We're going to build a timber machining cell for glulam and timber-frame plants: a six-axis robot arm that travels along a floor track beside the beam, with a stand for the beam and a table for the tools. These plants cut joints by hand or send beams out. Their own fitters will install the cell and keep it running, so every motor must come off with ordinary tools. Expect thirty cells a year. It's a middle-priced machine: well below a dedicated beam line, but nobody buys it for being the cheapest.

Beams are up to 6 m long, 650 mm deep and 200 to 300 mm wide, about 480 kg at most, and come in on the hall crane. Joints are cut from above, over the whole length, and should fit to about a millimetre. The cell has to mill, drill, saw and cut deep slots by chain without anyone changing a tool, with at least six cutters waiting. The arm must carry 210 kg at its flange, because some plants will hang heavier gear on it later. The flange is ISO 9409-1, 125 circle, and cutters come in ISO 30 holders. Along the track we want at least 1 m/s. Parked, with a beam loaded, it gets 8 by 4 m of concrete floor. The crane lifts 2 t, so no single lift may be heavier. There is 380 V, 50 Hz and air at 6 bar. Fine softwood dust gets everywhere, so gears and electrics must be shut against it.

We have a normal machine builder's shop: turning, milling, grinding, gear cutting, sheet metal, welding and paint. Regular suppliers do castings, forgings, extrusions, plastics, springs, heat treatment and circuit boards.

## Design

**How much track a 6 m beam needs**

The furthest point sets the layout: the top far corner at one end of a 300 mm beam. I put the beam's middle 1,640 mm from the track's, so that corner lies 1,790 mm across.

First the tool. A spindle in line with the flange needs a quarter turn of the wrist to go from vertical to level. One leaning 45° does it with half a turn of A6, so I lean it. The spindle's axis then crosses the flange's 628 mm from the wrist centre, and the cutter tip is 330 mm beyond the crossing. With the cutter upright, the wrist is 774 mm above the tip and 444 mm back.

The arm is 350 mm out to the shoulder, 1,150 mm to the elbow and 1,200 mm to the wrist. From the shoulder, 1,040 mm above the floor, it reaches 2,350 mm. At full stretch about 1.5 m of travel would cover the beam, but a stretched arm is soft and loads every axis most. I take 3,220 mm between buffers. At the worst corner the wrist is then 1,940 mm from the shoulder.

**Driving and carrying the carriage**

Carriage, arm and payload come to about 2.1 t by estimate. A ball screw loses on length: 40 mm thick and 4 m long, it may turn at only about 330 rpm before whirling threatens (15.1 × 10⁷ × 35 / 4,000²), while 1.2 m/s on a 40 mm lead needs 1,800. A rack has no such limit. I use module 4 with a 30-tooth pinion behind a 16:1 gearbox. At 1.2 m/s the motor turns at about 3,060 rpm. The peak of 12 kN asks 720 N m of a gearbox good for 750, and stops the carriage in about 0.13 m. Switches therefore mark the last 160 mm at each end.

With the arm stretched across the track, payload and arm tip the carriage with about 12 kN m. Over rails 770 mm apart that is 16 kN, plus 10 kN of dead weight. The three blocks on that rail don't share it evenly, since A1 stands toward the left one. That block takes about 16 kN, and is rated at 95.

The bed is two 200 × 150 × 10 hollow sections on eight 25 mm sleepers. Welding pulls it out of line, so the rail seats and rack ledges are machined afterwards.

**Holding 210 kg at arm's length**

The payload weighs 2,060 N. At the shoulder it asks 2,060 × 2.565 = 5.3 kN m, and the arm's own weight brings that to about 9.6. Through a 267:1 reducer that is 36 N m at a motor that holds 24. A bigger motor and reducer would ride on the column for good, so I let a gas-charged cylinder pull on the link arm instead. Its annulus, 64 bore less a 32 rod, is 2,413 mm². At 148 bar it pulls 35.7 kN on a lever of about 196 mm, which is 7 kN m. In that pose A2 is left with 2.6 of its rated 5.4; halfway out it is about 3, by estimate.

At the elbow the payload asks 2,060 × 1.415 = 2.9 kN m, and forearm and wrist add about 0.9 by estimate, against 4.3 rated. A1 carries no weight, only inertia: about 2,800 kg m² at full stretch. Its 13 kN m peak reaches 123°/s in half a second.

The joints pass torque by screw friction. Of the three big reducers A3 is the tightest: twelve M16 at 130 kN each on a 62 mm radius hold 12 × 130 × 0.12 × 0.062 = 11.6 kN m, against a peak of 10. That is at full preload; the usual factor of 1.6 for torque-wrench scatter leaves A3 7.3, and A2 11.1 against 13.5. Both need dowels or friction shims, sized before release.

Base, column and link arm are ductile iron with 13 mm walls. Forearm and wrist are cast A356, because the same walls in iron would weigh 2.6 times as much where it costs most torque.

**Power to the wrist**

Motors for A4 and A5 weigh 10.9 kg each. At the wrist the pair would load the elbow with 257 N m; behind the elbow they relieve it. So they sit at the rear and drive through two tubes, 40 × 2 and 880 mm long. The faster runs at 6,900 rpm and should whirl near 9,000. A solid 40 mm bar would whirl at 74% of that, about 6,700, and fail. Pinions of 17 teeth drive wheels of 67, then reducers of 56:1 and 61:1. A6 has its motor inside the forearm, and its shaft runs through the A5 tube.

Reducers that fit the wrist are rated at 680, 900 and 380 N m for A4, A5 and A6. The amplifiers hold the motors to 2.5 times that. A payload centred at the flange asks 2,060 × 0.215 = 443 N m of A4 or A5.

**Making thirty sets**

Seven castings a cell justify patterns and cores, but no metal dies. Sand casting asks for 1.5° of draft, 3 mm of stock on machined faces, and flats for the piece to lie on while it is bored. Most plate and sheet is laser cut, frames are sawn tube, and the drive's hood is vacuum formed over one male tool. Gears are hobbed and case hardened, with ground bores and journals.

I buy the motors, reducers, rails, rack, energy chain, tool changer, mitre gears and the heads' spindle and saw motors. The arm carries the milling head, which also drills. Saw and chainsaw heads park on the table beside eight forks for cutters, and a third dock stays free for the milling head.

**Cables, hose and dust**

Supplies cross to the carriage in a 250 × 56 chain. A board in the junction box turns six resolver cables into one data cable. Motor cables and tool hose rise through a 120 mm tube in A1. From the column on, the hose runs outside the arm and through a box on the forearm, where a sprung shoe with 450 mm of stroke pays out 900 mm for the wrist's turning. Gear rooms have lip seals, and the junction box has sealed entries and a gasket.

**Putting it together and getting back in**

The bed is anchored first, then rails, carriage and track drive. Base and column go on as one, followed by link arm, balancer and forearm. The wrist is built on the bench and bolted on complete, and lids close last. The main motors come out with their input gears, and the A1 oil drains through a fork pocket in the base.

**What I can promise**

- 210 kg: the drives hold it within their ratings with the load's centre on the flange axis and up to about 100 mm ahead (680 / 2,060 = 0.33 m from A4, less a little for the wrist's own weight). At 100 mm A3 holds 2,060 × 1.515 = 3.1 kN m plus the estimated 0.9, too near its 4.3 to be sure until forearm and wrist are weighed. The wrist's castings and bearings are to be tested under it. At 240 mm ahead and 270 aside, A4 and A5 see 1,090 N m and A6 556: under their peaks, over their ratings, so reducer life suffers. With 210 kg on top of the milling head, A3 holds a few per cent over its rating. Whether plants need such loads is still to be asked of the buyer; if so, the reducers concerned must grow.
- 6 m beams, from above: met at both ends with the milling cutter (1,940 of 2,350 mm). For the saw and chainsaw, the wrist's reach and angles there are still to be worked out. Milling straight into the right-hand end face needs the arm's whole reach, and I don't count on it.
- Widths of 200 to 300 mm: met; the clamps take 165 to 340.
- 480 kg: met; the beam lies on five bearers between the top rails, and all of it on one gives 13 N/mm² (4.7 kN × 0.52 m / 4, over 46 cm³). Set down askew in the middle of a top rail's longest bay, it gives 52 (4.7 kN × 1.48 m / 4, over 33.5 cm³). The steel yields at 235.
- Track speed: met, 1.2 m/s.
- Four kinds of work without a fitter: met with three heads and three docks. The milling spindle drills with a bit from the forks. A drilling head would need the same spindle and fill the third dock, and the head on the arm would have nowhere to be set down. At the docks the wrist is at most 1.6 m from the shoulder, which reaches 2.35.
- Six cutters waiting: met; six and a drill bit wait in seven of the eight forks, and one fork stays free for the cutter in the spindle.
- Floor: met for the machine, 7.17 × 3.35 m with a beam loaded. The control cabinet and the fence stand apart and are still to be designed.
- Flange and holders: met, with M10 threads on a 125 mm circle and an ISO 30 taper. 380 V and 6 bar: the spindle and the changer suit them; the rest depends on the cabinet.
- Motors off with ordinary tools: met except at A2 and A3; all are held by socket screws. A6's comes out only with the wrist, though, and work inside the wrist needs a press. A4's and A5's come out with their long shafts shrunk on, so a spare is best kept as a set. With A2's or A3's motor out, its brake is gone too and the arm can drop, so each of these joints needs a lock to be set first, sized for the load and the balancer's pull. Without its brake the wrist swings too, so the load comes off the flange and the wrist is left hanging before A4's or A5's motor is taken out.
- 2 t lifts: the bed is heaviest at an estimated 1,550 kg; to be weighed. The whole cell should come to 4.2 t.
- One millimetre, and dust sealing of the arm and the electrics: to be tested. The track's rack and pinion run in the open, so for those gears the sealing is missed. They need an enclosure; the room for it has to be worked out and its sealing tested in dust.
- Price: not costed; parts and shop hours must be priced and set against a dedicated beam line before release.

Two more trade-offs are mine. The shared motor loom can't carry all six motors at stall for long. To keep it from overheating, the controller limits the six currents together: averaged over a minute, their heat may come to that of 2.5 motors at stall. By the usual tables a 6 mm² core in a conduit carries 30 A alone, and 0.7 × 30 = 21 A with two more loaded cables beside it, so three motors at 20 A would just do. The half motor left over makes room for the spindle's cable and the track motor's, which run apart from them in the same chain; the track motor works hard only while it speeds up or brakes. The limit may slow long spells of hard work, and the loom's temperature is to be measured at it on the first cell, with spindle and track at work. Holding 210 kg stays inside it: A1 idles, and as heat goes with the square of the load, A2 gives about 0.4 of its stall heat, A3 0.9, and A4 and A5 at most 1 between them, or 2.3 motors' worth of six. The wrist's spur gears run at 10 to 12 m/s on teeth that aren't ground after hardening, so I expect some noise. It is to be measured on the first wrist, along with tooth wear; the remedy is to grind the teeth.

Not yet in the model that follows, and each holds up its release:

- the arm locks at A2 and A3
- dowels or friction shims at the outputs of A2 and A3
- the rack's enclosure
- the control cabinet and the fence

design.py (build123d, millimetres) builds the pieces and their assembly, and ends with product, the parts list, where each made piece names the folder of its shop programs. Its other words: bodies: what moves as one, the first standing still; joins: how the copies of a body hold; joints: a tree, each at 0 in the pose drawn; stops: copies that meet at the end of a range; loops: pins that close a linkage; couples: gears, screws, belts and cables; followers: pushed along until they touch; springs: their two ends; order: each copy with the way it comes from, and how far; show: about six seconds of the product at work; stands: false if it is held, hung or bolted down; mounted: what a wall, door or bench holds; pushed: stays until it is moved on; yearly: how many are made in a year; spec: the ratings, loads, sizes and flows of such a product; drives: what moves each axis; tools: tool points with their payload; harnesses: wires and cables with their ends, holds and runs, cut to length; tolerances: datums, sizes and fits that matter, by piece. Part 1 of 7:

FILE: design.py
"""Timber machining cell: a six-axis arm of 210 kg payload on a floor track, with its beam stand and tool table."""

import math
from bisect import bisect
from collections import defaultdict, namedtuple
from contextlib import contextmanager
from functools import cache
from itertools import accumulate

from build123d import *


UP, DOWN, RIGHT, LEFT, FAR, NEAR = (0, 0, 1), (0, 0, -1), (1, 0, 0), (-1, 0, 0), (0, 1, 0), (0, -1, 0)
SIDES = (-1, 1)


def polar(radius, angle):
    return radius * math.cos(math.radians(angle)), radius * math.sin(math.radians(angle))


def circle_of(count, radius, start=None):
    """Evenly spaced points; they straddle the x axis unless a start angle is given."""
    return [polar(radius, (180 / count if start is None else start) + 360 * k / count) for k in range(count)]


def corners(length, width, radius=0):
    return [(sx * length / 2, sy * width / 2, radius) for sx, sy in ((-1, -1), (1, -1), (1, 1), (-1, 1))]


def octagon(width, flat, radius=0):
    a, b = width / 2, flat / 2
    return [(x, y, radius) for x, y in ((a, -b), (a, b), (b, a), (-b, a), (-a, b), (-a, -b), (-b, -a), (b, -a))]


def lozenge(length, width, radius):
    """A pad whose long sides fall away from the parting at x = 0."""
    x, y = length / 2, width / 2 - length / 32
    return [(x, -y, radius), (x, y, radius), (0, width / 2), (-x, y, radius), (-x, -y, radius), (0, -width / 2)]


def both_sides(half):
    """An outline that is symmetric about x = 0, from its right half."""
    return [*half, *((-p[0], *p[1:]) for p in reversed(half))]


def anticlockwise(points):
    area = sum(a[0] * b[1] - b[0] * a[1] for a, b in zip(points, [*points[1:], points[0]]))
    return list(points) if area > 0 else list(points)[::-1]


def broken(profile, size=0.6):
    """A lathe profile with a lead-in chamfer on each square outside corner."""
    points, out = anticlockwise(profile), []
    for before, here, after in zip([points[-1], *points], points, [*points[1:], points[0]]):
        a, b = (Vector(*here[:2]) - Vector(*before[:2])).normalized(), (Vector(*after[:2]) - Vector(*here[:2])).normalized()
        square = a.cross(b).Z > 0.99 and here[0] > 0 and len(here) == 2
        out += [(here[0] - a.X * size, here[1] - a.Y * size), (here[0] + b.X * size, here[1] + b.Y * size)] if square else [here]
    return out


def gear_blank(profile):
    """Chamfered like any lathe profile, except at the rim that is hobbed."""
    tip = max(r for r, _ in profile)
    return [p[:2] for p in broken([(r, z, 0) if r == tip else (r, z) for r, z in profile])]


def ring(bore, outside, z0, z1):
    return [(bore / 2, z0), (outside / 2, z0), (outside / 2, z1), (bore / 2, z1)]


# ---------------------------------------------------------------- standards
PITCH = {3: 0.5, 4: 0.7, 5: 0.8, 6: 1, 8: 1.25, 10: 1.5, 12: 1.75, 16: 2, 20: 2.5, 24: 3}
CLEARANCE = {3: 3.2, 4: 4.5, 5: 5.5, 6: 6.6, 8: 9, 10: 11, 12: 13.5, 16: 17.5, 20: 22, 24: 25}
SOCKET_HEAD = {3: (5.5, 2.5), 4: (7, 3), 5: (8.5, 4), 6: (10, 5), 8: (13, 6), 10: (16, 8), 12: (18, 10), 16: (24, 14)}  # ISO 4762: head, key
HEX_HEAD = {10: (16, 6.4), 12: (18, 7.5), 16: (24, 10), 24: (36, 15)}  # ISO 4017: across flats, height
BALL_BEARING = {"6001": (12, 28, 8), "6003": (17, 35, 10), "6005": (25, 47, 12), "6009": (45, 75, 16)}
TAP_RUN_OUT = 2  # pitches drilled beyond a blind thread
BACKLASH = 0.06  # in modules
PRESS, SHRINK, BEARING_FIT = 0.03, 0.06, 0.01  # on the diameter; bearings sit on k5 and in N6
ALLOY_SHRINK = 0.09
SLIP = 0.05
HUB_FIT = 0.015  # keyed hubs are H7 on k5, and go on by hand
KEY = {12: (4, 4, 10, 2.5), 25: (8, 5, 16, 3.1)}  # DIN 6885 form B, by shaft: width, height, length, depth in the shaft
CIRCLIP = {12: (11.5, 1, 1.8, 3.3), 25: (23.9, 1.2, 3, 4.4)}  # DIN 471, by shaft: groove, thickness, width, lugs
CAPTIVE_WASHER, DOWEL = (16, 1.6), (10, 24)
PILOT_PLAY, WIDE_PILOT_PLAY = 0.15, 0.2  # these seats are milled round and not bored
SEAT_6001, SEAT_6003, SEAT_6005, SEAT_6009 = ((outside - BEARING_FIT) / 2 for _, outside, _ in BALL_BEARING.values())  # radii
DRAFT = 1.5
LIGHT_SHEET, ARM_SHEET, ANGLE_SHEET = 4, 8, 10
STOCK = 3  # on the machined faces of castings
TOOLING_HOLE = 6.6  # by these, work too wide for the vise is screwed to the table

# ---------------------------------------------------------------- the axes
DECK_Z = 365
A1_POSE = -3
A2_X, A2_Z = -350, 675
LINK_LENGTH = 1150
FOREARM_LENGTH, FOREARM_DROP = 1200, 41
FLANGE_REACH = 215
A2_RANGE, A3_RANGE = (-50, 85), (-210, 65)  # -140 to -5 and -120 to 155 on the controller

# A lug under each hub of the link arm meets a buffered pin a little past each end of the range
OVERRUN, STOP_PIN_D, STOP_PIN_DEPTH, STOP_SLEEVE = 2, 30, 40, (50, 40)
EndStop = namedtuple("EndStop", "radius lug face_y angles")  # lug: half its width; angles: how far it turns from straight down
A2_STOP, A3_STOP = EndStop(250, 30, 147, A2_RANGE), EndStop(220, 50, 116, (-A3_RANGE[1], -A3_RANGE[0]))
STOP_PIN = broken([(0, -STOP_PIN_DEPTH), ((STOP_PIN_D + SHRINK) / 2, -STOP_PIN_DEPTH), ((STOP_PIN_D + SHRINK) / 2, STOP_SLEEVE[1]), (19, STOP_SLEEVE[1]), (19, STOP_SLEEVE[1] + 4), (0, STOP_SLEEVE[1] + 4)], 1)


def stop_pins(stop, radius=None):
    """Where the two pins stand, as x and z from their axis."""
    clear = OVERRUN + math.degrees(math.asin((stop.lug + STOP_SLEEVE[0] / 2) / stop.radius))
    return [polar(radius or stop.radius, 270 + angle + side * clear) for angle, side in zip(stop.angles, SIDES)]


# ---------------------------------------------------------------- track
BEAM = (200, 150, 10, 15)  # hollow sections: width, height, wall, corner
BEAM_LENGTH, BEAM_X, BEAM_Y, BEAM_CAP = 5480, -1320, 395, 10
SLEEPER = (200, 1430, 25)
SLEEPER_X = (-3625, -3055, -2305, -1555, -805, -55, 730, 1220)
ANCHOR_Y = 645
BED_Z = SLEEPER[2] + BEAM[1]
TIE, END_TIE = (150, 75, 5, 8), (200, 100, 8, 12)
TIE_LENGTH = 2 * BEAM_Y - BEAM[0]
TIE_X = (-1935, -465)
STOP_PAD = (170, 440, 20)
STOP_X, STOP_Y = (-3805, 905), 128  # the faces that carry the buffers
STOP_WIDTH, STOP_HEIGHT, STOP_FOOT, STOP_PLATE = 130, 250, 170, 20
BUFFER_LENGTH, BUFFER_Z = 80, 350
POST_Y, POST_Y_AT_SWITCH, POST_HEIGHT, POST_WIDTH, POST_SHEET, POST_CAP = 220, 105, 279, 110, 6, 120
SWITCH_X, SWITCH_Y, SWITCH_POST_HEIGHT = (SLEEPER_X[0], SLEEPER_X[-2]), 240, 245
END_ZONE, VANE_OVER = 160, 20  # a vane covers its switch from so far before the buffers; a stop from full speed takes 140
VANE_THICK = 12  # the vane passes a switch at 6 and the deck at 18; it is sure to close at 8 and to open at 14
RAIL_Y, RAIL_X, RAIL_LENGTH, RAIL_PITCH = 385, -1385, 2205, 105  # size 45 profile rail to ISO 12090
RAIL_WIDTH, RAIL_HEIGHT = 45, 38
RAIL_SEAT, RAIL_Z = (80, 25), BED_Z + 20
GUIDE_BLOCK = (171, 86, 60)
COVER_LENGTH, COVER_SHIFT, COVER_INNER_Y, COVER_WIDTH, COVER_HEIGHT, COVER_SHEET = 5140, 65, 330, 150, 116, 2
COVER_PIECE, COVER_SCREW_PITCH = COVER_LENGTH // 3, 400
COVER_GAP = 44  # under the outer leg, where the carriers pass
RAIL_SHOULDER = RAIL_Y - RAIL_WIDTH / 2 - COVER_INNER_Y - COVER_SHEET
TRACK_MODULE, TRACK_TEETH = 4, 30
RACK_TEETH, RACK_SECTION, RACK_X, RACK_Z = 282, 39, -2355, 64
RACK_LENGTH = RACK_TEETH * math.pi * TRACK_MODULE
DRIVE_X, DRIVE_Y = 1020, -650
RACK_Y = DRIVE_Y + TRACK_MODULE * TRACK_TEETH / 2
RACK_LEDGE, RACK_SHOULDER, RACK_SCREWS = (85, 20), 5, 30
RACK_BACK = RACK_Y + RACK_SECTION - TRACK_MODULE + BEAM_Y + BEAM[0] / 2  # from the side of the beam
TRAY_X, TRAY_LENGTH, TRAY_WIDTH, TRAY_SHEET = 255, 2500, 300, 3
CHAIN_Y, CHAIN_WIDTH, CHAIN_HEIGHT, CHAIN_RADIUS = -1100, 250, 56, 250
CHAIN_FIXED_X, CHAIN_BEND_X, CHAIN_MOVING_X = -740, 935, 800
CHAIN_END, CHAIN_TIE_X, CHAIN_SCREW_X, CHAIN_SCREW_Y, CHAIN_LANE = 110, -30, -80, 102, 25
CHAIN_TOP_Z = TRAY_SHEET + 2 * CHAIN_RADIUS  # underside of the upper run

# ---------------------------------------------------------------- carriage
DECK_THICK, DECK_LEFT, DECK_RIGHT, DECK_HALF = 35, -515, 815, 650
DECK = [(DECK_LEFT, -DECK_HALF, 40), (485, -DECK_HALF, 40), (660, -910, 40), (1275, -910, 50), (1275, -395, 50), (975, -395, 40),
        (DECK_RIGHT, -255, 40), (DECK_RIGHT, DECK_HALF, 40), (DECK_LEFT, DECK_HALF, 40)]
TRAVEL = (STOP_X[0] + BUFFER_LENGTH - DECK_LEFT, STOP_X[1] - BUFFER_LENGTH - DECK_RIGHT)
VANE_X = [switch - limit + end * (END_ZONE - VANE_OVER) / 2 for switch, limit, end in zip(SWITCH_X, TRAVEL, SIDES)]
CARRIER_X, CARRIER_LENGTH, CARRIER_ARM = (-232, 318, 700), 200, 30
CARRIER_BACK = [(GUIDE_BLOCK[1] / 2, -8), (47, -12), (47, -73, 8), (190, -73), (265, -58), (265, 75), (234, 75), (234, 35, 3), (103, 35), (103, -40, 3), (87, -40, 3), (87, CARRIER_ARM, 8)]
SIDE_BAR, SIDE_BAR_X, SIDE_BAR_Y, DECK_SCREW_Y = (1300, 120, 40), 150, 555, 590
DECK_SCREW_X = [middle + step for middle in (-405, 140, 685) for step in (-60, 0, 60)]
LIFTING_PADS = ((-130, "Long lifting pad"), (415, "Short lifting pad"))
MOTOR_PLATE = (290, 290, 20)
GEARBOX_FLANGE, GEARBOX_RATIO = 20, 16
HOOD_WIDTH, HOOD_HEIGHT, HOOD_RIM, HOOD_CORNER, HOOD_WALL = 412, 305, 470, 55, 3.1
HOOD_WASHER = 1.6
FAN, FAN_AT, AIR_OUTLET = (92, 25, 82.5), (950, -825), (1194, -590, 0)  # width, depth, screws; 60 m3/h take the motor's 300 W away at 15 K
TRACK_FACE, TRACK_KEYWAY = 35, (16, 31.8)  # DIN 6885
PINION_RECESS = 17  # takes the end washer and its bolt, so that the pinion passes 40 over the sleepers
TRACK_PINION = gear_blank([(36, 0), (64, 0), (64, TRACK_FACE), (42, TRACK_FACE), (42, 70), (27.5, 70), (27.5, PINION_RECESS), (36, PINION_RECESS)])
DECK_SLOT, LUBRICATOR_AT = (846, DRIVE_Y, 0), (1175, -810)
FELT_ANGLE, FELT_POST = -36, 228

# ---------------------------------------------------------------- motors and reducers
Motor = namedtuple("Motor", "square length pilot bolt_circle screw shaft shaft_length key")
LARGE_MOTOR = Motor(180, 310, 130, 215, 12, 32, 58, 10)
MEDIUM_MOTOR = Motor(180, 255, 130, 215, 12, 32, 58, 10)
WRIST_MOTOR = Motor(126, 222, 110, 145, 8, 24, 50, 8)
HAND_MOTOR = Motor(100, 190, 80, 115, 8, 19, 30, 6)
MOTOR_FLANGE, MOTOR_SOCKET_LENGTH = 14, 31
MOTOR_SOCKETS = {"M23": (26, 20, 22, 75), "M40": (40, 24, 24, 52)}  # across; the mouth's place: out from the motor's side, off its middle, from its rear

# The screws are of class 12.9, and their friction passes the peak torque; on light alloy they have hardened washers. A pilot centres each link, and in the wrist a dowel clocks it.
# Radii of flange, body and output; flange thickness; lengths behind and before the mounting face; bore; screws as count, radius, size
Reducer = namedtuple("Reducer", "flange body output thick behind before bore case_screws output_screws crank ratio")
A1_GEAR = Reducer(235, 205, 165, 30, 75, 73, 132, (16, 221, 12), (12, 135, 16), 120, 257)
A2_GEAR = Reducer(200, 168, 135, 30, 65, 60, 46, (16, 184, 12), (12, 95, 16), 78, 267)
A3_GEAR = Reducer(160, 132, 106, 25, 60, 55, 46, (16, 146, 12), (12, 62, 16), 62, 252)
A4_GEAR = Reducer(98, 82, 72, 13, 5, 60, 40, (12, 90, 8), (12, 65, 8), 0, 56)
A5_GEAR = Reducer(104, 88, 76, 22, 20, 54, 25, (24, 96, 6), (18, 64, 8), 0, 61)
A6_GEAR = Reducer(82, 66, 56, 13, 18, 38, 25, (12, 74, 6), (12, 30, 8), 0, 155)
A4_DOWEL, A5_DOWEL, CLOCKING_HOLE, A4_PILOT, A5_SCREW_SINK = polar(65, 30), (40, 0), 10.2, 60, 7
WRIST_TORQUE = {A4_GEAR: (680, 1700), A5_GEAR: (900, 2250), A6_GEAR: (380, 950)}  # N m, rated and peak, of reducers of these sizes; the amplifiers hold the motors to them
INPUT_D = 43
O_RING, O_RING_DEPTH, O_RING_WIDTH = 3, 2.4, 4  # ISO 3601-2, squeezed by a fifth
CASE_RING_Z, MOTOR_RING_BORE = 12, 140

# ---------------------------------------------------------------- base and column, from the underside of the base
BASE_WIDTH, BASE_FOOT, BASE_TOP, IRON_WALL = 830, 28, 243, 13
BASE_BOLTS = [(sx * x, sy * y) for sx in SIDES for sy in SIDES for x, y in ((365, 275), (275, 365))]
BASE_PINS, DIAMOND_SHANK = [(317, 317), (-317, -317)], (25, 20)
BASE_CORNER = 300  # where a side meets the cut corner
BASE_JACKS = [(BASE_WIDTH / 2 + 18, 272, 0), (*polar((BASE_WIDTH / 2 + BASE_CORNER) / math.sqrt(2) + 18, 45), 45), (272, BASE_WIDTH / 2 + 18, 90)]
FORK_ANGLE, FORK_OFFSET, FORK_FRAME_TOP = 29, 146, 212  # each pocket's face looks so far off x, and lies so far to the side
FORK_WINDOW, FORK_FLOOR_Z = (188, 80, 12), 96
COLUMN_Z, COLUMN_FLOOR_Z, COLUMN_FLATS = 248, 376, 494
A1_OUTPUT_Z = COLUMN_Z - A1_GEAR.before
TUBE_SEAL = (130, 150, 10)  # DIN 3760, on the cable tube of A1
A1_DRAIN, TROUGH_Z = polar(100, 150), A1_OUTPUT_Z + 4  # a hose reaches the drain through a fork pocket
# A1 turns more than a circle. A dog under its reducer's flange pushes a trailing stop to either end of a groove in the base's trough
A1_RANGE, A1_STOP_PLATE, A1_BUFFER = 185, 25, (18, 25, 24)  # buffer: width, length, height
A1_GROOVE_R, A1_GROOVE_WIDTH, A1_GROOVE_DEPTH, TRAILER_PLAY = 223, 20, 11, 0.5
DOG_HALF, TRAILER_HALF, A1_GROOVE_BACKING = 15.5, 15, 13  # degrees
DOG_RADII, TRAILER_RADII = (A1_GEAR.body + 1, A1_GEAR.flange), [A1_GROOVE_R + side * (A1_GROOVE_WIDTH - TRAILER_PLAY) / 2 for side in SIDES]
A1_BUFFER_R = math.sqrt(A1_GROOVE_R ** 2 - (A1_BUFFER[1] - A1_BUFFER[0] / 2) ** 2)  # its round nose lies in the groove's middle
TRAILER_REACH = TRAILER_HALF + math.degrees(A1_BUFFER[1] / A1_GROOVE_R)
TRAILER_TRAVEL = A1_RANGE + OVERRUN - 180 + DOG_HALF + TRAILER_REACH
A1_GROOVE_HALF = TRAILER_TRAVEL + TRAILER_REACH - math.degrees(A1_GROOVE_WIDTH / 2 / A1_GROOVE_R)
A1_MOTOR_X, A1_MOTOR_Z = 182, 392
A2_MOTOR_Y, A2_CASE_Y = 55, 150
A2_OUTPUT_Y = A2_CASE_Y + A2_GEAR.before
HUB_WALL = 25
TAIL_X, TAIL_Z, TAIL_Y = 485, 637, 226
CABLE_POST_ANGLE = 55
OUTRIGGER_AT, TAIL_BAR_AT, CABLE_POST_AT = (110, 200, 405), (505, 110, 534), (*polar(90, CABLE_POST_ANGLE), COLUMN_FLOOR_Z - 1)
OUTRIGGER_TOP, OUTRIGGER_Y = 62, (385, 500)
CABLE_EXIT = (325, 545)
# The side view runs round the shoulder, two circles each in the foot and the tail, and the hollow of the back: x, z, radius
COLUMN_SIDE = [(A2_X + 20, A2_Z, 242), (-150, 440, 125), (165, 440, 125), (TAIL_X + 12, TAIL_Z - 12, 62), (TAIL_X + 22, TAIL_Z + 22, 50), (150, 990, -300)]
COLUMN_BEVELS = [(-235, (100, 60, 75, 38, 33, 70)), (-75, (3,) * 6), (0, (0,) * 6), (160, (5,) * 6), (200, (40, 40, 50, 30, 30, 40))]  # at each y, how far these circles draw in
COLUMN_NEAR = [(-640, -104), (-30, -208, 500), (600, -96)]  # its flanks from above, at the height of A2
COLUMN_FAR = [(600, 174), (35, 186, 120), (-225, 28, 60), (-640, 28)]
COLUMN_LEAN = 0.07  # the near flank stands further out toward the foot
A2_RECESS, A2_RECESS_TIP = 160, (A2_X + 118, A2_Z - 104, 76)
JUNCTION_FRONT, JUNCTION_KNEE, JUNCTION_TOE, JUNCTION_TOP, JUNCTION_HALF, JUNCTION_SHEET = 215, 472, 605, 325, 185, 4
JUNCTION_SIDE = [(JUNCTION_FRONT, JUNCTION_TOP), (JUNCTION_KNEE, JUNCTION_TOP, 9), (JUNCTION_TOE, 0, 9), (398, 0), (398, 32), (345, 32), (241, 174), (JUNCTION_FRONT, 211)]
JUNCTION_COVER_Y, MOTOR_SOCKET_AT = 50, (-128, 75)
JUNCTION_LEAN = (JUNCTION_TOE - JUNCTION_KNEE) / JUNCTION_TOP
JUNCTION_LIP, JUNCTION_HEEL = JUNCTION_TOE - 75, 418  # floor and bulkhead shut the box against dust
JUNCTION_COVER, JUNCTION_WINDOW, GASKET, GASKET_FITTED = (244, 296, 6), (200, 250, 12), 3, 2
ENTRY_THICK, POWER_ENTRY, SIGNAL_ENTRY = 14, 36, 18
EARTH_BOSS = 14
BOARD, BOARD_AT = (160, 100, 1.6), (472, 160)  # resolver converter
BOARD_HOLES = corners(150, 90)

# ---------------------------------------------------------------- link arm, from A2
A3_MOTOR_Y, A3_CASE_Y = -45, 85
A3_OUTPUT_Y = A3_CASE_Y + A3_GEAR.before
# Rows along z: inner face, outer face, rear, front, fullness
LINK_ROWS = [(-60, 214, 318, -180, 180, 3), (40, 205, 345, -200, 200, 3.4), (170, 192, 375, -186, 186, 3.8), (360, 198, 388, -152, 152, 4), (600, 200, 388, -131, 131, 4),
             (850, 182, 372, -128, 128, 4), (1030, 156, 338, -146, 146, 3.6), (1160, 148, 300, -152, 152, 3)]
LINK_PLANE = Plane(origin=(0, 0, 0), x_dir=(0, 0, 1), z_dir=(-1, 0, 0))
LINK_RIB_ROWS = [(z, outer - 84, outer - 38, rear - 9, front + 9, 6) for z, _, outer, rear, front, _ in LINK_ROWS[1:]]  # the rib down each edge
SHOULDER_COVER_Y, SHOULDER_COVER_D, ELBOW_COVER_Y, ELBOW_COVER_D = 322, 264, 302, 226
HUB_COVER_SHEET = 3
LUG_X, LUG_Z, LUG_Y, BALANCER_Y = 209, 42, SHOULDER_COVER_Y, 267
HOSE_PAD_Y, HOSE_PAD_Z = 392, (190, 865)

# ---------------------------------------------------------------- balancer, along z from its rear pin
BALANCER_SPAN = math.dist((TAIL_X, TAIL_Z), (A2_X + LUG_X, A2_Z + LUG_Z))
BALANCER_TILT = math.degrees(math.atan2(A2_Z + LUG_Z - TAIL_Z, TAIL_X - A2_X - LUG_X))
BARREL_FROM, BARREL_TO, BARREL_D, BARREL_BORE, ROD_D = 45, 400, 80, 64, 32
BARREL_LEAD_IN = (1.2, 4)  # for the piston's seal
# Filled to 78 bar with the arm upright; leaning out, 272 of stroke give 148 bar (193 if fast) and 7000 N m at A2. The piston stays 20 from both welds.
MANIFOLD, MANIFOLD_Z, ACCUMULATOR_OFFSET, GLAND_D = (250, 90, 45), BARREL_TO - 5, 98, 66
TAIL_PIN_D, TAIL_SHANK, TAIL_SHANK_LENGTH, BUSH_D, BUSH_FLANGE = 50, 48, 80, 55, 5
LUG_PIN_D, EYE_WIDTH, ROD_EYE_NECK, ROD_LENGTH = 40, 36, 75, 460
BARREL_EYE = both_sides([(46, -44, 32), (46, BARREL_FROM)])
PISTON_FLOOR, PISTON_LENGTH = 22, 36
PISTON = broken([(CLEARANCE[16] / 2, 0), (BARREL_BORE / 2 - 0.25, 0), (BARREL_BORE / 2 - 0.25, PISTON_LENGTH), (ROD_D / 2 + SLIP, PISTON_LENGTH), (ROD_D / 2 + SLIP, PISTON_FLOOR), (CLEARANCE[16] / 2, PISTON_FLOOR)], 0.8)
PISTON_GROOVE, GUIDE_GROOVE = (55, 21, 27), (59, 5, 15)  # grooves: root diameter, from, to
GUIDE_PLAY = 0.2  # the PTFE ring grows 0.15 more than the barrel at 40 C
ROD_GROOVE, GLAND_GROOVE = (ROD_D - 2 * O_RING_DEPTH, 5, 5 + O_RING_WIDTH), (GLAND_D - 2 * O_RING_DEPTH, -10, O_RING_WIDTH - 10)
GLAND_SPIGOT, GLAND_FLANGE_Z, GLAND_BORE, ROD_SEAL_Z, WIPER_Z = 14, 14, 42, 12, 33
ROD_GLAND = broken([(GLAND_BORE / 2, -GLAND_SPIGOT), ((GLAND_D - SLIP) / 2, -GLAND_SPIGOT), ((GLAND_D - SLIP) / 2, 0), (52, 0), (52, GLAND_FLANGE_Z), (28, GLAND_FLANGE_Z), (28, WIPER_Z + 7), (GLAND_BORE / 2, WIPER_Z + 7),
                    (GLAND_BORE / 2, WIPER_Z), (ROD_D / 2 + 0.2, WIPER_Z), (ROD_D / 2 + 0.2, ROD_SEAL_Z + 8), (GLAND_BORE / 2, ROD_SEAL_Z + 8)])
TAIL_JOURNAL, TAIL_GROOVE = 2 * EYE_WIDTH + BUSH_FLANGE + 0.5, (39, -62, -50)
KEEPER_AT = (TAIL_X, TAIL_Y + sum(TAIL_GROOVE[1:]) / 2, TAIL_Z + 50)  # this screw's tip stands in the tail pin's groove
TAIL_PIN = broken([(0, -TAIL_SHANK_LENGTH), ((TAIL_SHANK + SHRINK) / 2, -TAIL_SHANK_LENGTH), ((TAIL_SHANK + SHRINK) / 2, 0), (TAIL_PIN_D / 2 - 0.02, 0), (TAIL_PIN_D / 2 - 0.02, TAIL_JOURNAL),
                   (32, TAIL_JOURNAL), (32, TAIL_JOURNAL + 10), (0, TAIL_JOURNAL + 10)], 0.5)  # the journal is f7
LUG_PIN = broken([(0, -108), (LUG_PIN_D / 2 - 0.015, -108), (LUG_PIN_D / 2 - 0.015, 0), (36, 0), (36, 6), (0, 6)], 1)  # f6, in the rod end's ISO 12240 bore

# ---------------------------------------------------------------- forearm, from the point of its axis under A3
FOREARM_REAR, FOREARM_FRONT, TUBE_R, ALLOY_WALL = 215, -800, 117, 11
SHAFT_OFFSET = 84
FOREARM_ROWS = [(FOREARM_FRONT - STOCK, -118, 118, -118, 118, 2), (-620, -118, 118, -118, 118, 2), (-450, -119, 120, -118, 118, 2), (-300, -126, 136, -114, 116, 2.3), (-150, -140, 164, -92, 110, 2.9),
                (0, -154, 182, -78, 100, 3.6), (110, -160, 172, -78, 88, 4.4), (FOREARM_REAR + STOCK, -162, 162, -78, 78, 5.5)]
BOX_PADS, BOX_Z = [(x, y) for x in (-260, -150) for y in (-35, 35)], 212
BOX_HEIGHT, BOX_FLOOR, BOX_SHEET, BOX_FRONT, BOX_Y, BOX_HALF = 135, 10, 2, -372, -170, 218
BOX_PLAN = [(BOX_FRONT, -BOX_HALF), (185, -BOX_HALF), (330, -98), (330, 98), (185, BOX_HALF), (BOX_FRONT, BOX_HALF)]
LOOP_X, LOOP_R, BOX_MOUTH_X, BOX_SKIRT = 125, 150, -385, 124  # the hose turns back round LOOP_X
BOX_HOSE_Y = (BOX_Y - LOOP_R, -5)
BOX_PILLARS = [(-305, 0), (305, -85), (305, 85)]
Holder = namedtuple("Holder", "name bore height screws")
HOSE_HOLDER, CABLE_HOLDER, BUNDLE_HOLDER = Holder("Hose holder", 64, 50, 52), Holder("Cable holder", 48, 38, 42), Holder("Bundle holder", 30, 45, 32)
HOSE_GUIDE, GUIDE_ENDS = Holder("Hose guide", 80, 50, 58), (-14, 66)
# Two springs push a shoe into the bight of the hose, which is drawn back with 40 N at rest and 185 N at most. Each mm of the shoe's stroke pays out two, 900 in all
RETURN_SPRING, RETURN_FREE, RETURN_STROKE = (32, 2.5, 620), 750, 450  # spring: outside, wire, fitted length
RETURN_ROD, RETURN_RODS, RETURN_POST, SLIDER_LENGTH, SHOE_FRONT = 25, [(side * 36, 103) for side in SIDES], 12, 58, 45
RETURN_FRONT, RETURN_PLATE = -365 - LOOP_X, 8
SLIDER_X = RETURN_FRONT + RETURN_SPRING[2]
LOOP_BRACKET_AT, LOOP_BRACKET_TURN, LOOP_BRACKET_BEND, LOOP_BRACKET_LEG, LOOP_BRACKET_SHEET = (-378, -165), 25, 58, 160, 5
ARM_HOSE_TURN = 20
CLAMP_R, CLAMP_REAR, CLAMP_FRONT, END_RING_LENGTH = 49, -42, 24, 54
HOLDER_FOOT, GLAND_FLANGE, TIE_MOUNT_HEIGHT = 11, 5, 12
# A gland's slant, where along it the conduit is gripped and let go, and how far it stands behind the joint's axis
Gland = namedtuple("Gland", "name bore slant grip mouth offset")
SHOULDER_GLAND, ELBOW_GLAND = Gland("Conduit gland", CABLE_HOLDER.bore, 45, 42, 58, 0), Gland("Elbow gland", BUNDLE_HOLDER.bore, 35, 10, 24, 56)

# ---------------------------------------------------------------- wrist gear stack, along z from the forearm's front face
WRIST_MODULE, PINION_TEETH, WHEEL_TEETH, IDLER_TEETH = 2, 17, 67, 40
WRIST_CENTRE = FOREARM_LENGTH + FOREARM_FRONT
PLATE_THICK, HAND_MOTOR_Z, GEAR_ROOM_Z, A4_CASE_Z = 22, -48, 73, 95
SEAL_Z, A5_WHEEL_Z, A4_WHEEL_Z, WHEEL_FACE = 4.7, 28, 50, 18
RING_ANGLES, RING_SEAT = (20, 40, 60, 120, 140, 160), 28
PLATE_DOWELS = [(0, side * 85) for side in SIDES]  # reamed through the plate into the housing; they hold each pinion's two bearings in line
PINION_ROOM, PINION_FLOAT = 44, 0.3
RING_SCREWS = [polar(108, side * angle) for side in SIDES for angle in RING_ANGLES]
WRIST_PLATE = broken([(40 + SLIP / 2, HAND_MOTOR_Z), (68, HAND_MOTOR_Z), (68, -5), (98 - SLIP / 2, -5), (98 - SLIP / 2, 0), (TUBE_R, 0), (TUBE_R, PLATE_THICK), (22, PLATE_THICK),
                      (22, HAND_MOTOR_Z + 5), (40 + SLIP / 2, HAND_MOTOR_Z + 5)])
GEAR_HOUSING = broken([(72, PLATE_THICK), (TUBE_R, PLATE_THICK), (TUBE_R, A4_CASE_Z), (82 + SLIP / 2, A4_CASE_Z), (82 + SLIP / 2, 89), (24, 89), (24, GEAR_ROOM_Z), (72, GEAR_ROOM_Z)])
SCREW_RING = broken([(98.1, 0), (TUBE_R, 0), (TUBE_R, 72, 32), (75, 72), (75, 57), (84, 57), (84, 22), (98.1, 22)])
PINION_FACES, JOURNAL_R = {"A4": (A4_WHEEL_Z - 1, A4_WHEEL_Z + WHEEL_FACE + 1), "A5": (A5_WHEEL_Z - 1, A5_WHEEL_Z + WHEEL_FACE + 1)}, (17 + BEARING_FIT) / 2
PINION_SHAFTS = {axis: gear_blank([(0, -40), (JOURNAL_R, -40), (JOURNAL_R, PLATE_THICK + PINION_FLOAT), (11, PLATE_THICK + PINION_FLOAT), (11, z0), (19, z0), (19, z1), (11, z1), (11, GEAR_ROOM_Z), (JOURNAL_R, GEAR_ROOM_Z),
                               (JOURNAL_R, 82.5), (0, 82.5)]) for axis, (z0, z1) in PINION_FACES.items()}
DRIVE_HEX, DRIVE_HEX_LENGTH = 14, 25
CONNECTING_SHAFT = (40, 2, 880)  # diameter, wall, length; shrunk on its motor it whirls at about 9000 rpm, and runs at 6900
SOCKET_Z, SOCKET_LENGTH = -17, 50
TUBE_SEAT, TUBE_SPIGOT = 36.5, 15
SPIGOT_R = (TUBE_SEAT + SHRINK) / 2
SHAFT_SOCKET = broken([(7, 0), (12, 0), (12, 40), (20, 45), (20, SOCKET_LENGTH), (SPIGOT_R, SOCKET_LENGTH), (SPIGOT_R, SOCKET_LENGTH + TUBE_SPIGOT), (9, SOCKET_LENGTH + TUBE_SPIGOT),
                       (9, DRIVE_HEX_LENGTH), (7, DRIVE_HEX_LENGTH)])
SHAFT_COUPLING = broken([(12 - PRESS / 2, 8 - TUBE_SPIGOT), (SPIGOT_R, 8 - TUBE_SPIGOT), (SPIGOT_R, 8), (21, 8), (21, 70), (12 - PRESS / 2, 70)])
COUPLING_KEYWAY = (8, 15.3)
A4_WHEEL = gear_blank(ring(A4_GEAR.bore - SHRINK, WRIST_MODULE * (WHEEL_TEETH + 2), 0, WHEEL_FACE))
A5_WHEEL = gear_blank(ring(25 + HUB_FIT, WRIST_MODULE * (WHEEL_TEETH + 2), 0, WHEEL_FACE))
Shaft = namedtuple("Shaft", "d start end clips keys")  # where each circlip and each key begins
A5_TUBE, A5_TUBE_BORE, NEEDLE_SEAT = Shaft(25, -4.5, 342, (-1.2, WHEEL_FACE, 125.8, 339), (1, 311)), 13.4, (16 - 2 * BEARING_FIT, 10)
A6_SHAFT = Shaft(12, 13.5, 415, (15, 28, 391), (17, 398))
HAND_COUPLING_STEP, HAND_KEYWAY = 26, (6, 12.8)
HAND_COUPLING = broken([(9.5 + SLIP / 2, 0), (19, 0), (19, 50), (6 + HUB_FIT / 2, 50), (6 + HUB_FIT / 2, HAND_COUPLING_STEP), (9.5 + SLIP / 2, HAND_COUPLING_STEP)])
Mitre = namedtuple("Mitre", "module teeth face bore front back hub")  # the last three are measured from the apex
TUBE_MITRE, LARGE_MITRE, SMALL_MITRE = Mitre(3, 24, 12, 25, 33, 42, 62), Mitre(3, 24, 12, 25, 33, 42, 50), Mitre(2, 20, 8, 12, 16, 28, 28)
SPACER_LENGTH = 8
TUBE_SPACER, SHAFT_SPACER = broken(ring(25.1, 32, 0, SPACER_LENGTH), 0.3), broken(ring(12.1, 17, 0, SPACER_LENGTH), 0.3)  # their ground length sets each mesh

# ---------------------------------------------------------------- wrist, from its centre
NECK_X = WRIST_CENTRE - A4_CASE_Z - A4_GEAR.before
NECK_FLANGE, NECK_BORE, NECK_STEP_X = 14, 80, 135
A5_CASE_Y, BARREL_R, BARREL_END_Y = -70, 60, 72  # the A5 reducer fills the round housing on the near side, and a bearing carries the far cheek
A5_OUTPUT_Y = A5_CASE_Y - A5_GEAR.before
TRUNNION_SEAL = (45, 75, 8)  # DIN 3760; it shuts the mitre gears' oil in and keeps the bearing in its seat
TRUNNION_SEAT = TRUNNION_SEAL[2] + 0.5 + BALL_BEARING["6009"][2]
TRUNNION_BEARING_Y = BARREL_END_Y - TRUNNION_SEAT
CHEEK_Y, CHEEK_PLATE, CHEEK_RECESS, CHEEK_ARM = A5_CASE_Y - A5_GEAR.thick - 2, 9, 2.5, 22
WRIST_COVER_Y, WRIST_COVER_THICK = A5_OUTPUT_Y - CHEEK_PLATE - CHEEK_RECESS, 12
CHEEK_PAD_X, CHEEK_PAD_HALF, CHEEK_ROWS = -112, 64, (-149, -125)  # the whole torque of A5 passes this pad by friction
CHEEK_SCREWS, CHEEK_DOWELS = [(x, side * z) for x in CHEEK_ROWS for z in (31, 51) for side in SIDES], [(x, side * 14) for x, side in zip(CHEEK_ROWS, SIDES)]
FAR_CHEEK_Y, FAR_CHEEK, TRANSFER_COVER_THICK = 75, (70, -103, 58), 4  # the outline: radius at A5, centre and radius in front
TRANSFER_FLOOR_Y, TRANSFER_FACE = 95, 12
TRANSFER_RIM_Y = TRANSFER_FLOOR_Y + 19
TRANSFER_BEARING_Y, TRANSFER_GEAR_Y, LAY_SLEEVE_Y = TRANSFER_FLOOR_Y - 13, TRANSFER_FLOOR_Y + 3, SMALL_MITRE.hub + SPACER_LENGTH
IDLER_X = -WRIST_MODULE * (PINION_TEETH + IDLER_TEETH) / 2
LAY_X = 2 * IDLER_X
FLANGE_THICK = 15
A6_CASE_X = -FLANGE_REACH + FLANGE_THICK + A6_GEAR.before
# Rows along x: near side, far side, bottom, top, fullness
NECK_ROWS = [(20, -64, 44, -48, 48, 2.6), (75, -67, 46, -49, 49, 2.6), (125, -64, 51, -50, 50, 2.4), (175, -56, 55, -54, 54, 2.1), (NECK_X - 8, -55, 55, -55, 55, 2)]
NECK_BEARING_Z = NECK_X - TUBE_MITRE.hub - SPACER_LENGTH - 12
BEARING_SLEEVE = broken([(SEAT_6005, -4), ((A4_PILOT - SLIP) / 2, -4), ((A4_PILOT - SLIP) / 2, 0), (43, 0), (43, 5), ((NECK_BORE + ALLOY_SHRINK) / 2, 5), ((NECK_BORE + ALLOY_SHRINK) / 2, 105), (33, 105),
                         (33, NECK_BEARING_Z + 12), (SEAT_6005, NECK_BEARING_Z + 12), (SEAT_6005, NECK_BEARING_Z), (20.5, NECK_BEARING_Z), (20.5, 12), (SEAT_6005, 12)])  # its spigot centres the wrist on A4
WRIST_COVER = [(0, -2), (77.4, -2), (78 - SLIP / 2, -1.4), (78 - SLIP / 2, 0), (A5_GEAR.flange - 2, 0), (A5_GEAR.flange - 2, WRIST_COVER_THICK, 8), (0, WRIST_COVER_THICK)]
SLEEVE_BORE, SLEEVE_LENGTH = 48, TRANSFER_FLOOR_Y - LAY_SLEEVE_Y
SLEEVE_R, SLEEVE_TOP = (SLEEVE_BORE + ALLOY_SHRINK) / 2, SLEEVE_LENGTH + 2
SLEEVE_INSIDE = [(SEAT_6001, SLEEVE_TOP), (SEAT_6001, TRANSFER_BEARING_Y - LAY_SLEEVE_Y), (12, TRANSFER_BEARING_Y - LAY_SLEEVE_Y), (12, 8), (SEAT_6001, 8), (SEAT_6001, 0)]
LAY_SLEEVE = broken([(SLEEVE_R, 0), (SLEEVE_R, SLEEVE_LENGTH), (27, SLEEVE_LENGTH), (27, SLEEVE_TOP), *SLEEVE_INSIDE])
# The trunnion slides into the far cheek and its bearing, so the reducer alone locates the fork along A5
TRUNNION_PLAY, TRUNNION_FLANGE_R, TRUNNION_FLANGE, TRUNNION_STEP = 0.02, 37, 5, FAR_CHEEK_Y - LAY_SLEEVE_Y
TRUNNION_R, TRUNNION_SPIGOT_R = ((d - TRUNNION_PLAY) / 2 for d in (BALL_BEARING["6009"][0], SLEEVE_BORE))
TRUNNION_LEAD_IN = (2, 6)  # for the seal's lip
TRUNNION = broken([(TRUNNION_R - TRUNNION_LEAD_IN[0], 0), (TRUNNION_R, TRUNNION_LEAD_IN[1]), (TRUNNION_R, TRUNNION_STEP), (TRUNNION_SPIGOT_R, TRUNNION_STEP), (TRUNNION_SPIGOT_R, SLEEVE_TOP - TRUNNION_FLANGE),
                   (TRUNNION_FLANGE_R, SLEEVE_TOP - TRUNNION_FLANGE), (TRUNNION_FLANGE_R, SLEEVE_TOP), *SLEEVE_INSIDE])
TRANSFER_GEAR = gear_blank(ring(12 + HUB_FIT, WRIST_MODULE * (PINION_TEETH + 2), 0, TRANSFER_FACE))  # 10 m/s at the top speed of A6
IDLER = gear_blank([(12, 0), (WRIST_MODULE * (IDLER_TEETH + 2) / 2, 0), (WRIST_MODULE * (IDLER_TEETH + 2) / 2, TRANSFER_FACE), (SEAT_6001, TRANSFER_FACE), (SEAT_6001, 2), (12, 2)])
IDLER_FOOT, IDLER_CLIP = 14, 13
IDLER_PIN = broken([(0, -12), ((IDLER_FOOT + SHRINK) / 2, -12), ((IDLER_FOOT + SHRINK) / 2, 0), (8.5, 0), (8.5, 5), (6 + BEARING_FIT / 2, 5), (6 + BEARING_FIT / 2, 17), (0, 17)], 0.4)
LAY_SHAFT = Shaft(12, 13.5, TRANSFER_GEAR_Y + TRANSFER_FACE + 2.5, (15, TRANSFER_GEAR_Y + TRANSFER_FACE), (17, TRANSFER_GEAR_Y + 1))  # one lies in the A5 axis and one before it
WRIST_BUFFER_AT = (144, 48)  # the swing housing meets it a degree past the range of A5
FLANGE_CIRCLE = 62.5  # ISO 9409-1-125-11-M10
TOOL_FLANGE = broken([(14, 0), (56 + SLIP / 2, 0), (56 + SLIP / 2, -3), (80, -3), (80, FLANGE_THICK), (40, FLANGE_THICK), (40, 7), (14, 7)])

# ---------------------------------------------------------------- heads
HOSE_ARM_THICK, HOSE_ARM_HEIGHT = 8, 218
CHANGER_D, CHANGER_FLATS, MASTER_THICK, TOOL_PLATE_THICK = 200, 166, 67, 38
LOCK_BALLS, LOCK_BALL_D, LOCK_BALL_R, LOCK_BALL_Z = 6, 12, 38.5, 19
HEAD_ANGLE, HEAD_REACH, HEAD_HALF = 45, 338, 65  # the spindle's axis crosses the flange's this far from the coupling face
BRACKET_WIDTH, BRACKET_HEIGHT, BRACKET_PLATE, BRACKET_CHEEK, BRACKET_SHEET = 130, 150, 15, 10, 3
BRACKET_LENGTH = HEAD_REACH - TOOL_PLATE_THICK - BRACKET_PLATE - (HEAD_HALF + BRACKET_PLATE) / math.sin(math.radians(HEAD_ANGLE))
SOLE_Z, HEAD_LEAD_X, HEAD_LEAD_Z, MODULE_X, MODULE_Y = -80, -56, -55, -20, 102
SPINDLE_REAR, SPINDLE_FRONT, SPINDLE_NOSE = -415, 95, 165
HOLDER_LENGTH, CUTTER_LENGTH, CUTTER_D = 60, 145, 20
HOLDER_NECK, COLLET_NUT_D, COLLET_NUT_LENGTH = 40, 50, 22.5  # ER32 to ISO 15488
SAW_D, SAW_TEETH, SAW_Z = 500, 48, 62
SAW_THICK, SAW_BORE, SAW_PINS, SAW_FLANGE_R, SAW_FLANGE_THICK = 4, 30, circle_of(2, 30), 62.5, 14  # pin holes 2/10/60; flanges to ISO 19085
SAW_FLANGE = broken([(51, 0), (SAW_FLANGE_R, 0), (SAW_FLANGE_R, 8), (SAW_FLANGE_R - 6, SAW_FLANGE_THICK), (CLEARANCE[16] / 2, SAW_FLANGE_THICK), (CLEARANCE[16] / 2, 8), (SAW_BORE / 2 + SLIP, 8), (SAW_BORE / 2 + SLIP, 1), (50, 1)])
SAW_BAR_X, SAW_BAR_FROM, SAW_BAR_TO = 78, 60, 425

# ---------------------------------------------------------------- beam stand and tool table
FRAME_TUBE, BEARER_TUBE, TUBE = (80, 80, 5, 8), (80, 80, 10, 15), 80
FOOT, FOOT_THICK = 150, 12
STAND_X, STAND_Y, STAND_HALF, STAND_TOP, LOW_RAIL_Z = -1345, 1720, 300, 650, 128
STAND_LEG_X = (-2755, -1480, 0, 1480, 2755)
LOCATOR_PITCH, LOCATOR_COUNT = 600, 10
TIMBER_Y, TIMBER_WIDTH, TIMBER_DEPTH = 1640, 300, 650
CLAMP_GAP, CLAMP_PITCH, CLAMP_BOLTS = 25, 25, (40, 90)  # the screw draws back 15 and goes on 12; the row of holes takes beams of 165 to 340
TABLE_X, TABLE_Y, TABLE_LEGS, TABLE_TOP, TABLE_PLATE = 1972, -70, (496, 1070), 680, (600, 1200, 10)
DOCK_X, DOCK_Y, DOCK_PLATE, DOCK_AXIS_Z, PARKED_X = (100, 283), (-460, 0, 455), 15, 852, 352
DOCK_PIN, DOCK_PIN_Y = (8, 50), 44  # half of it stands in the motor, so that a parked head can neither slide nor tip
FORK_PITCH, FORK_COUNT, FORK_REACH = 140, 8, 32
FORK_BARB = 0.7  # a holder goes in from the side, and the fork's arms snap round its neck

# ---------------------------------------------------------------- milled seats: middle of the floor, way out, diameter, depth, hole already there, height of a lead-in
Seat = namedtuple("Seat", "at out d depth cored mouth", defaults=(0, 0))
SEATS = {
    "Base": [Seat((0, 0, 0), DOWN, 1030, STOCK, 630), Seat((0, 0, A1_OUTPUT_Z - HUB_WALL), DOWN, 310, STOCK, 110),
             Seat((0, 0, A1_OUTPUT_Z), UP, 2 * A1_GEAR.output + WIDE_PILOT_PLAY, 4, 110, 4), *[Seat((x, y, BASE_FOOT - 2), UP, 50, 2) for x, y in BASE_BOLTS]],
    "Column": [Seat((0, 0, COLUMN_Z), DOWN, 516, STOCK, 398), Seat((0, 0, COLUMN_Z + 30), DOWN, 2 * A1_GEAR.body + WIDE_PILOT_PLAY, 30, 390, 30), Seat(TAIL_BAR_AT, DOWN, 60, 4),
               Seat((A1_MOTOR_X, 0, A1_MOTOR_Z + STOCK), UP, 244, 15, 190), Seat((A1_MOTOR_X, 0, A1_MOTOR_Z), UP, 244, STOCK, 50), Seat((A1_MOTOR_X, 0, A1_MOTOR_Z - 5), UP, LARGE_MOTOR.pilot + PILOT_PLAY, 5, 50, 5),
               Seat((0, 0, COLUMN_FLOOR_Z - TUBE_SEAL[2]), UP, TUBE_SEAL[1], 30, 116), Seat((0, 0, COLUMN_FLOOR_Z - 26), UP, TUBE_SEAL[0] + 4, 16, 116), Seat(CABLE_POST_AT, UP, 28, 1),
               Seat((A2_X, A2_CASE_Y, A2_Z), FAR, 424, STOCK, 310), Seat((A2_X, A2_CASE_Y - 65.5, A2_Z), FAR, 2 * A2_GEAR.body + WIDE_PILOT_PLAY, 65.5, 320, 65.5),
               Seat((TAIL_X, TAIL_Y, TAIL_Z), FAR, 130, STOCK), Seat((TAIL_X, TAIL_Y - 82, TAIL_Z), FAR, TAIL_SHANK, 82, 26, 82), Seat(OUTRIGGER_AT, FAR, 110, 17), Seat(KEEPER_AT, UP, 28, 26),
               *[Seat((A2_X + x, A2_STOP.face_y - STOP_PIN_DEPTH, A2_Z + z), FAR, STOP_PIN_D, STOP_PIN_DEPTH, 0, STOP_PIN_DEPTH) for x, z in stop_pins(A2_STOP)],
               Seat((A2_X, A2_MOTOR_Y, A2_Z), NEAR, 244, STOCK), Seat((A2_X, A2_MOTOR_Y + 27, A2_Z), NEAR, LARGE_MOTOR.pilot + PILOT_PLAY, 27, 0, 27)],

    "Link arm": [Seat((0, A2_OUTPUT_Y, 0), NEAR, 2 * A2_GEAR.output + WIDE_PILOT_PLAY, 4, 100, 4), Seat((0, A3_OUTPUT_Y, LINK_LENGTH), NEAR, 2 * A3_GEAR.output + WIDE_PILOT_PLAY, 4, 100, 4),
                 Seat((0, SHOULDER_COVER_Y, 0), FAR, SHOULDER_COVER_D + 2, 50, 200), Seat((0, ELBOW_COVER_Y, LINK_LENGTH), FAR, ELBOW_COVER_D + 2, 40, 170),
                 Seat((0, A2_OUTPUT_Y + HUB_WALL, 0), FAR, 218, STOCK, 92), Seat((0, A3_OUTPUT_Y + HUB_WALL, LINK_LENGTH), FAR, 150, STOCK, 92),
                 Seat((LUG_X, LUG_Y, LUG_Z), FAR, 76, 12), Seat((LUG_X, LUG_Y - 110, LUG_Z), FAR, LUG_PIN_D, 110, 0, 110), *[Seat((0, HOSE_PAD_Y, z), FAR, 150, STOCK) for z in HOSE_PAD_Z]],
    "Forearm": [Seat((0, A3_CASE_Y, FOREARM_DROP), FAR, 372, A3_STOP.face_y - A3_CASE_Y, 240), Seat((0, A3_CASE_Y - 62, FOREARM_DROP), FAR, 2 * A3_GEAR.body + WIDE_PILOT_PLAY, 62, 246, 62),
                *[Seat((x, A3_STOP.face_y - STOP_PIN_DEPTH, FOREARM_DROP + z), FAR, STOP_PIN_D, STOP_PIN_DEPTH, 0, STOP_PIN_DEPTH) for x, z in stop_pins(A3_STOP)],
                Seat((0, A3_MOTOR_Y, FOREARM_DROP), NEAR, 250, STOCK), Seat((0, A3_MOTOR_Y + 24, FOREARM_DROP), NEAR, MEDIUM_MOTOR.pilot + PILOT_PLAY, 24, 0, 24),
                Seat((FOREARM_FRONT, 0, 0), LEFT, 250, STOCK, 170), Seat((FOREARM_FRONT + 36, 0, 0), LEFT, 196 + PILOT_PLAY - SLIP, 36, 180, 36),
                Seat((FOREARM_REAR, 0, 0), RIGHT, 360, STOCK), *[Seat((FOREARM_REAR - 20, 0, side * SHAFT_OFFSET), RIGHT, WRIST_MOTOR.pilot + PILOT_PLAY, 20, 94, 20) for side in SIDES]],
    "Wrist body": [Seat((NECK_X, 0, 0), RIGHT, 160, STOCK, 60), Seat((NECK_STEP_X, 0, 0), RIGHT, NECK_BORE, NECK_X - NECK_STEP_X, 68), Seat((NECK_X - 5, 0, 0), RIGHT, 87, 5, 70),
                   Seat((0, A5_CASE_Y, 0), NEAR, 216, STOCK, 150), Seat((0, A5_CASE_Y + A5_GEAR.behind + 1, 0), NEAR, 2 * A5_GEAR.body + PILOT_PLAY, A5_GEAR.behind + 1, 70, A5_GEAR.behind + 1),
                   Seat((0, BARREL_END_Y, 0), FAR, 128, STOCK, 56), Seat((0, TRUNNION_BEARING_Y, 0), FAR, 2 * SEAT_6009, TRUNNION_SEAT, 56, TRUNNION_SEAT)],
    "Swing housing": [Seat((0, TRANSFER_RIM_Y, 0), FAR, 350, STOCK), *[Seat((x, TRANSFER_FLOOR_Y, 0), FAR, d, TRANSFER_RIM_Y - TRANSFER_FLOOR_Y) for x, d in ((0, 84), (IDLER_X, 92), (LAY_X, 70))],
                      Seat((LAY_X, 30, 0), FAR, SLEEVE_BORE, TRANSFER_FLOOR_Y - 30, 0, TRANSFER_FLOOR_Y - 30), Seat((IDLER_X, TRANSFER_FLOOR_Y - 13, 0), FAR, IDLER_FOOT, 13, 0, 13),
                      Seat((0, TRANSFER_FLOOR_Y - 3, 0), FAR, 2 * TRUNNION_FLANGE_R + 2, 3), Seat((0, FAR_CHEEK_Y - 1, 0), FAR, SLEEVE_BORE, 18, 0, 18), Seat((-136, CHEEK_Y, 0), NEAR, 150, STOCK),
                      Seat((A6_CASE_X, 0, 0), LEFT, 224, STOCK), Seat((A6_CASE_X + A6_GEAR.behind + 1, 0, 0), LEFT, 2 * A6_GEAR.body + PILOT_PLAY, A6_GEAR.behind + 1, 50, A6_GEAR.behind + 1)],
    "Wrist cover": [Seat((0, 0, 8), DOWN, 146, 10)],
    "Swing cheek": [Seat((0, CHEEK_Y, 0), FAR, 350, STOCK, 160), Seat((0, A5_OUTPUT_Y, 0), FAR, 2 * A5_GEAR.output + PILOT_PLAY, 4, 0, 4),
                    Seat((0, WRIST_COVER_Y, 0), NEAR, 216, STOCK), Seat((0, A5_OUTPUT_Y - CHEEK_PLATE, 0), NEAR, 156 + PILOT_PLAY, CHEEK_RECESS, 0, CHEEK_RECESS)],
    "Gear housing": [seat for side in SIDES for seat in (Seat((side * SHAFT_OFFSET, 0, GEAR_ROOM_Z), DOWN, PINION_ROOM, GEAR_ROOM_Z - PLATE_THICK),
                                                         Seat((side * SHAFT_OFFSET, 0, GEAR_ROOM_Z + 10), DOWN, 2 * SEAT_6003, 10, 0, 10), Seat((side * SHAFT_OFFSET, 0, GEAR_ROOM_Z + 10.3), DOWN, 28, 0.3))],
    "Wrist plate": [seat for side in SIDES for seat in (Seat((side * SHAFT_OFFSET, 0, PLATE_THICK - 10), UP, 2 * SEAT_6003, 10, 0, 10), Seat((side * SHAFT_OFFSET, 0, SEAL_Z), UP, 28, 7.3),
                                                        Seat((side * SHAFT_OFFSET, 0, -6), UP, 20, 11))],
    "Screw ring": [Seat((*polar(112, side * angle), RING_SEAT), UP, 26, 72 - RING_SEAT) for side in SIDES for angle in RING_ANGLES],
    "Barrel eye": [Seat((0, -EYE_WIDTH - 1, 0), FAR, BUSH_D, 2 * EYE_WIDTH + 1, 0, 2 * EYE_WIDTH + 1)],
    "Manifold": [Seat((0, 0, -1), UP, GLAND_D, MANIFOLD[2] + 1, 0, MANIFOLD[2] + 1), Seat((0, 0, BARREL_TO - MANIFOLD_Z), DOWN, BARREL_D + PILOT_PLAY, BARREL_TO - MANIFOLD_Z, 60)],
    "Motor plate": [Seat((0, 0, -1), UP, 180 + PILOT_PLAY - SLIP, MOTOR_PLATE[2] + 1, 172, MOTOR_PLATE[2] + 1)],
}

# ---------------------------------------------------------------- features that many pieces share

ADD, CUT, KEEP = Mode.ADD, Mode.SUBTRACT, Mode.INTERSECT


def facing(at, out):
    """The plane through a point that looks along a direction."""
    return Plane(origin=at, x_dir=(0, 0, 1) if abs(out[0]) > 0.99 else (1, 0, 0), z_dir=out)


def outline(points, plane=Plane.XY):
    """Sketch of a polygon; a third number rounds that corner."""
    with BuildSketch(plane) as sketch:
        Polygon(*[p[:2] for p in anticlockwise(points)], align=None)
        for p in points:
            if len(p) > 2 and p[2]:
                fillet(sketch.vertices().sort_by_distance((p[0], p[1], 0))[0], p[2])
    return sketch.sketch


def pad(points, z0, z1, plane=Plane.XY, mode=ADD):
    extrude(outline(points, plane.offset(z0)), z1 - z0, dir=plane.z_dir, mode=mode)


def drafted(lower, upper, z0, z1, plane=Plane.XY, mode=ADD):
    loft([outline(lower, plane.offset(z0)), outline(upper, plane.offset(z1))], ruled=True, mode=mode)


def spin(profile, plane=Plane.XY, mode=ADD):
    """Revolves a (radius, height) profile about the plane's normal."""
    half = Plane(origin=plane.origin, x_dir=plane.x_dir, z_dir=-plane.y_dir)
    revolve(outline(profile, half), Axis(plane.origin, plane.z_dir), mode=mode)


def rods(d, z0, z1, spots=((0, 0),), plane=Plane.XY, mode=ADD):
    with Locations(*[plane.location * Pos(p[0], p[1], (z0 + z1) / 2) for p in spots]):
        Cylinder(d / 2, z1 - z0, mode=mode)


def block(x0, x1, y0, y1, z0, z1, mode=ADD):
    with Locations((x0, y0, z0)):
        Box(x1 - x0, y1 - y0, z1 - z0, align=Align.MIN, mode=mode)


def oval(a, ra, b, rb, plane=Plane.XY):
    """Sketch of two circles and their outer tangents."""
    way = math.degrees(math.atan2(b[1] - a[1], b[0] - a[0]))
    spread = math.degrees(math.acos((ra - rb) / math.dist(a, b)))
    first = [Vector(*a) + Vector(*polar(ra, way + turn)) for turn in (spread, 180, -spread)]
    second = [Vector(*b) + Vector(*polar(rb, way + turn)) for turn in (-spread, 0, spread)]
    with BuildSketch(plane) as sketch:
        with BuildLine():
            ThreePointArc(*first)
            Line(first[2], second[0])
            ThreePointArc(*second)
            Line(second[2], first[0])
        make_face()
    return sketch.sketch


def sector(inner, outer, start, end, z=0):
    """Sketch of part of a ring, between two angles."""
    with BuildSketch(Plane.XY.offset(z)) as sketch:
        with BuildLine():
            for radius in (inner, outer):
                CenterArc((0, 0), radius, start, end - start)
            for angle in (start, end):
                Line(polar(inner, angle), polar(outer, angle))
        make_face()
    return sketch.sketch


def belt(circles, plane=Plane.XY):
    """Sketch of a taut line round circles (x, y, radius), anticlockwise; a negative radius is a hollow."""
    leaving = [math.degrees(math.atan2(b[1] - a[1], b[0] - a[0]) - math.acos((a[2] - b[2]) / math.dist(a[:2], b[:2]))) for a, b in zip(circles, [*circles[1:], circles[0]])]
    arcs = []
    for (x, y, r), start, end in zip(circles, [leaving[-1], *leaving], leaving):
        sweep = (end - start) % 360 - 360 * (r < 0)
        arcs.append([Vector(x, y) + Vector(*polar(r, start + share * sweep)) for share in (0, 0.5, 1)])
    with BuildSketch(plane) as sketch:
        with BuildLine():
            for arc, following in zip(arcs, [*arcs[1:], arcs[0]]):
                ThreePointArc(*arc)
                Line(arc[2], following[0])
        make_face()
    return sketch.sketch
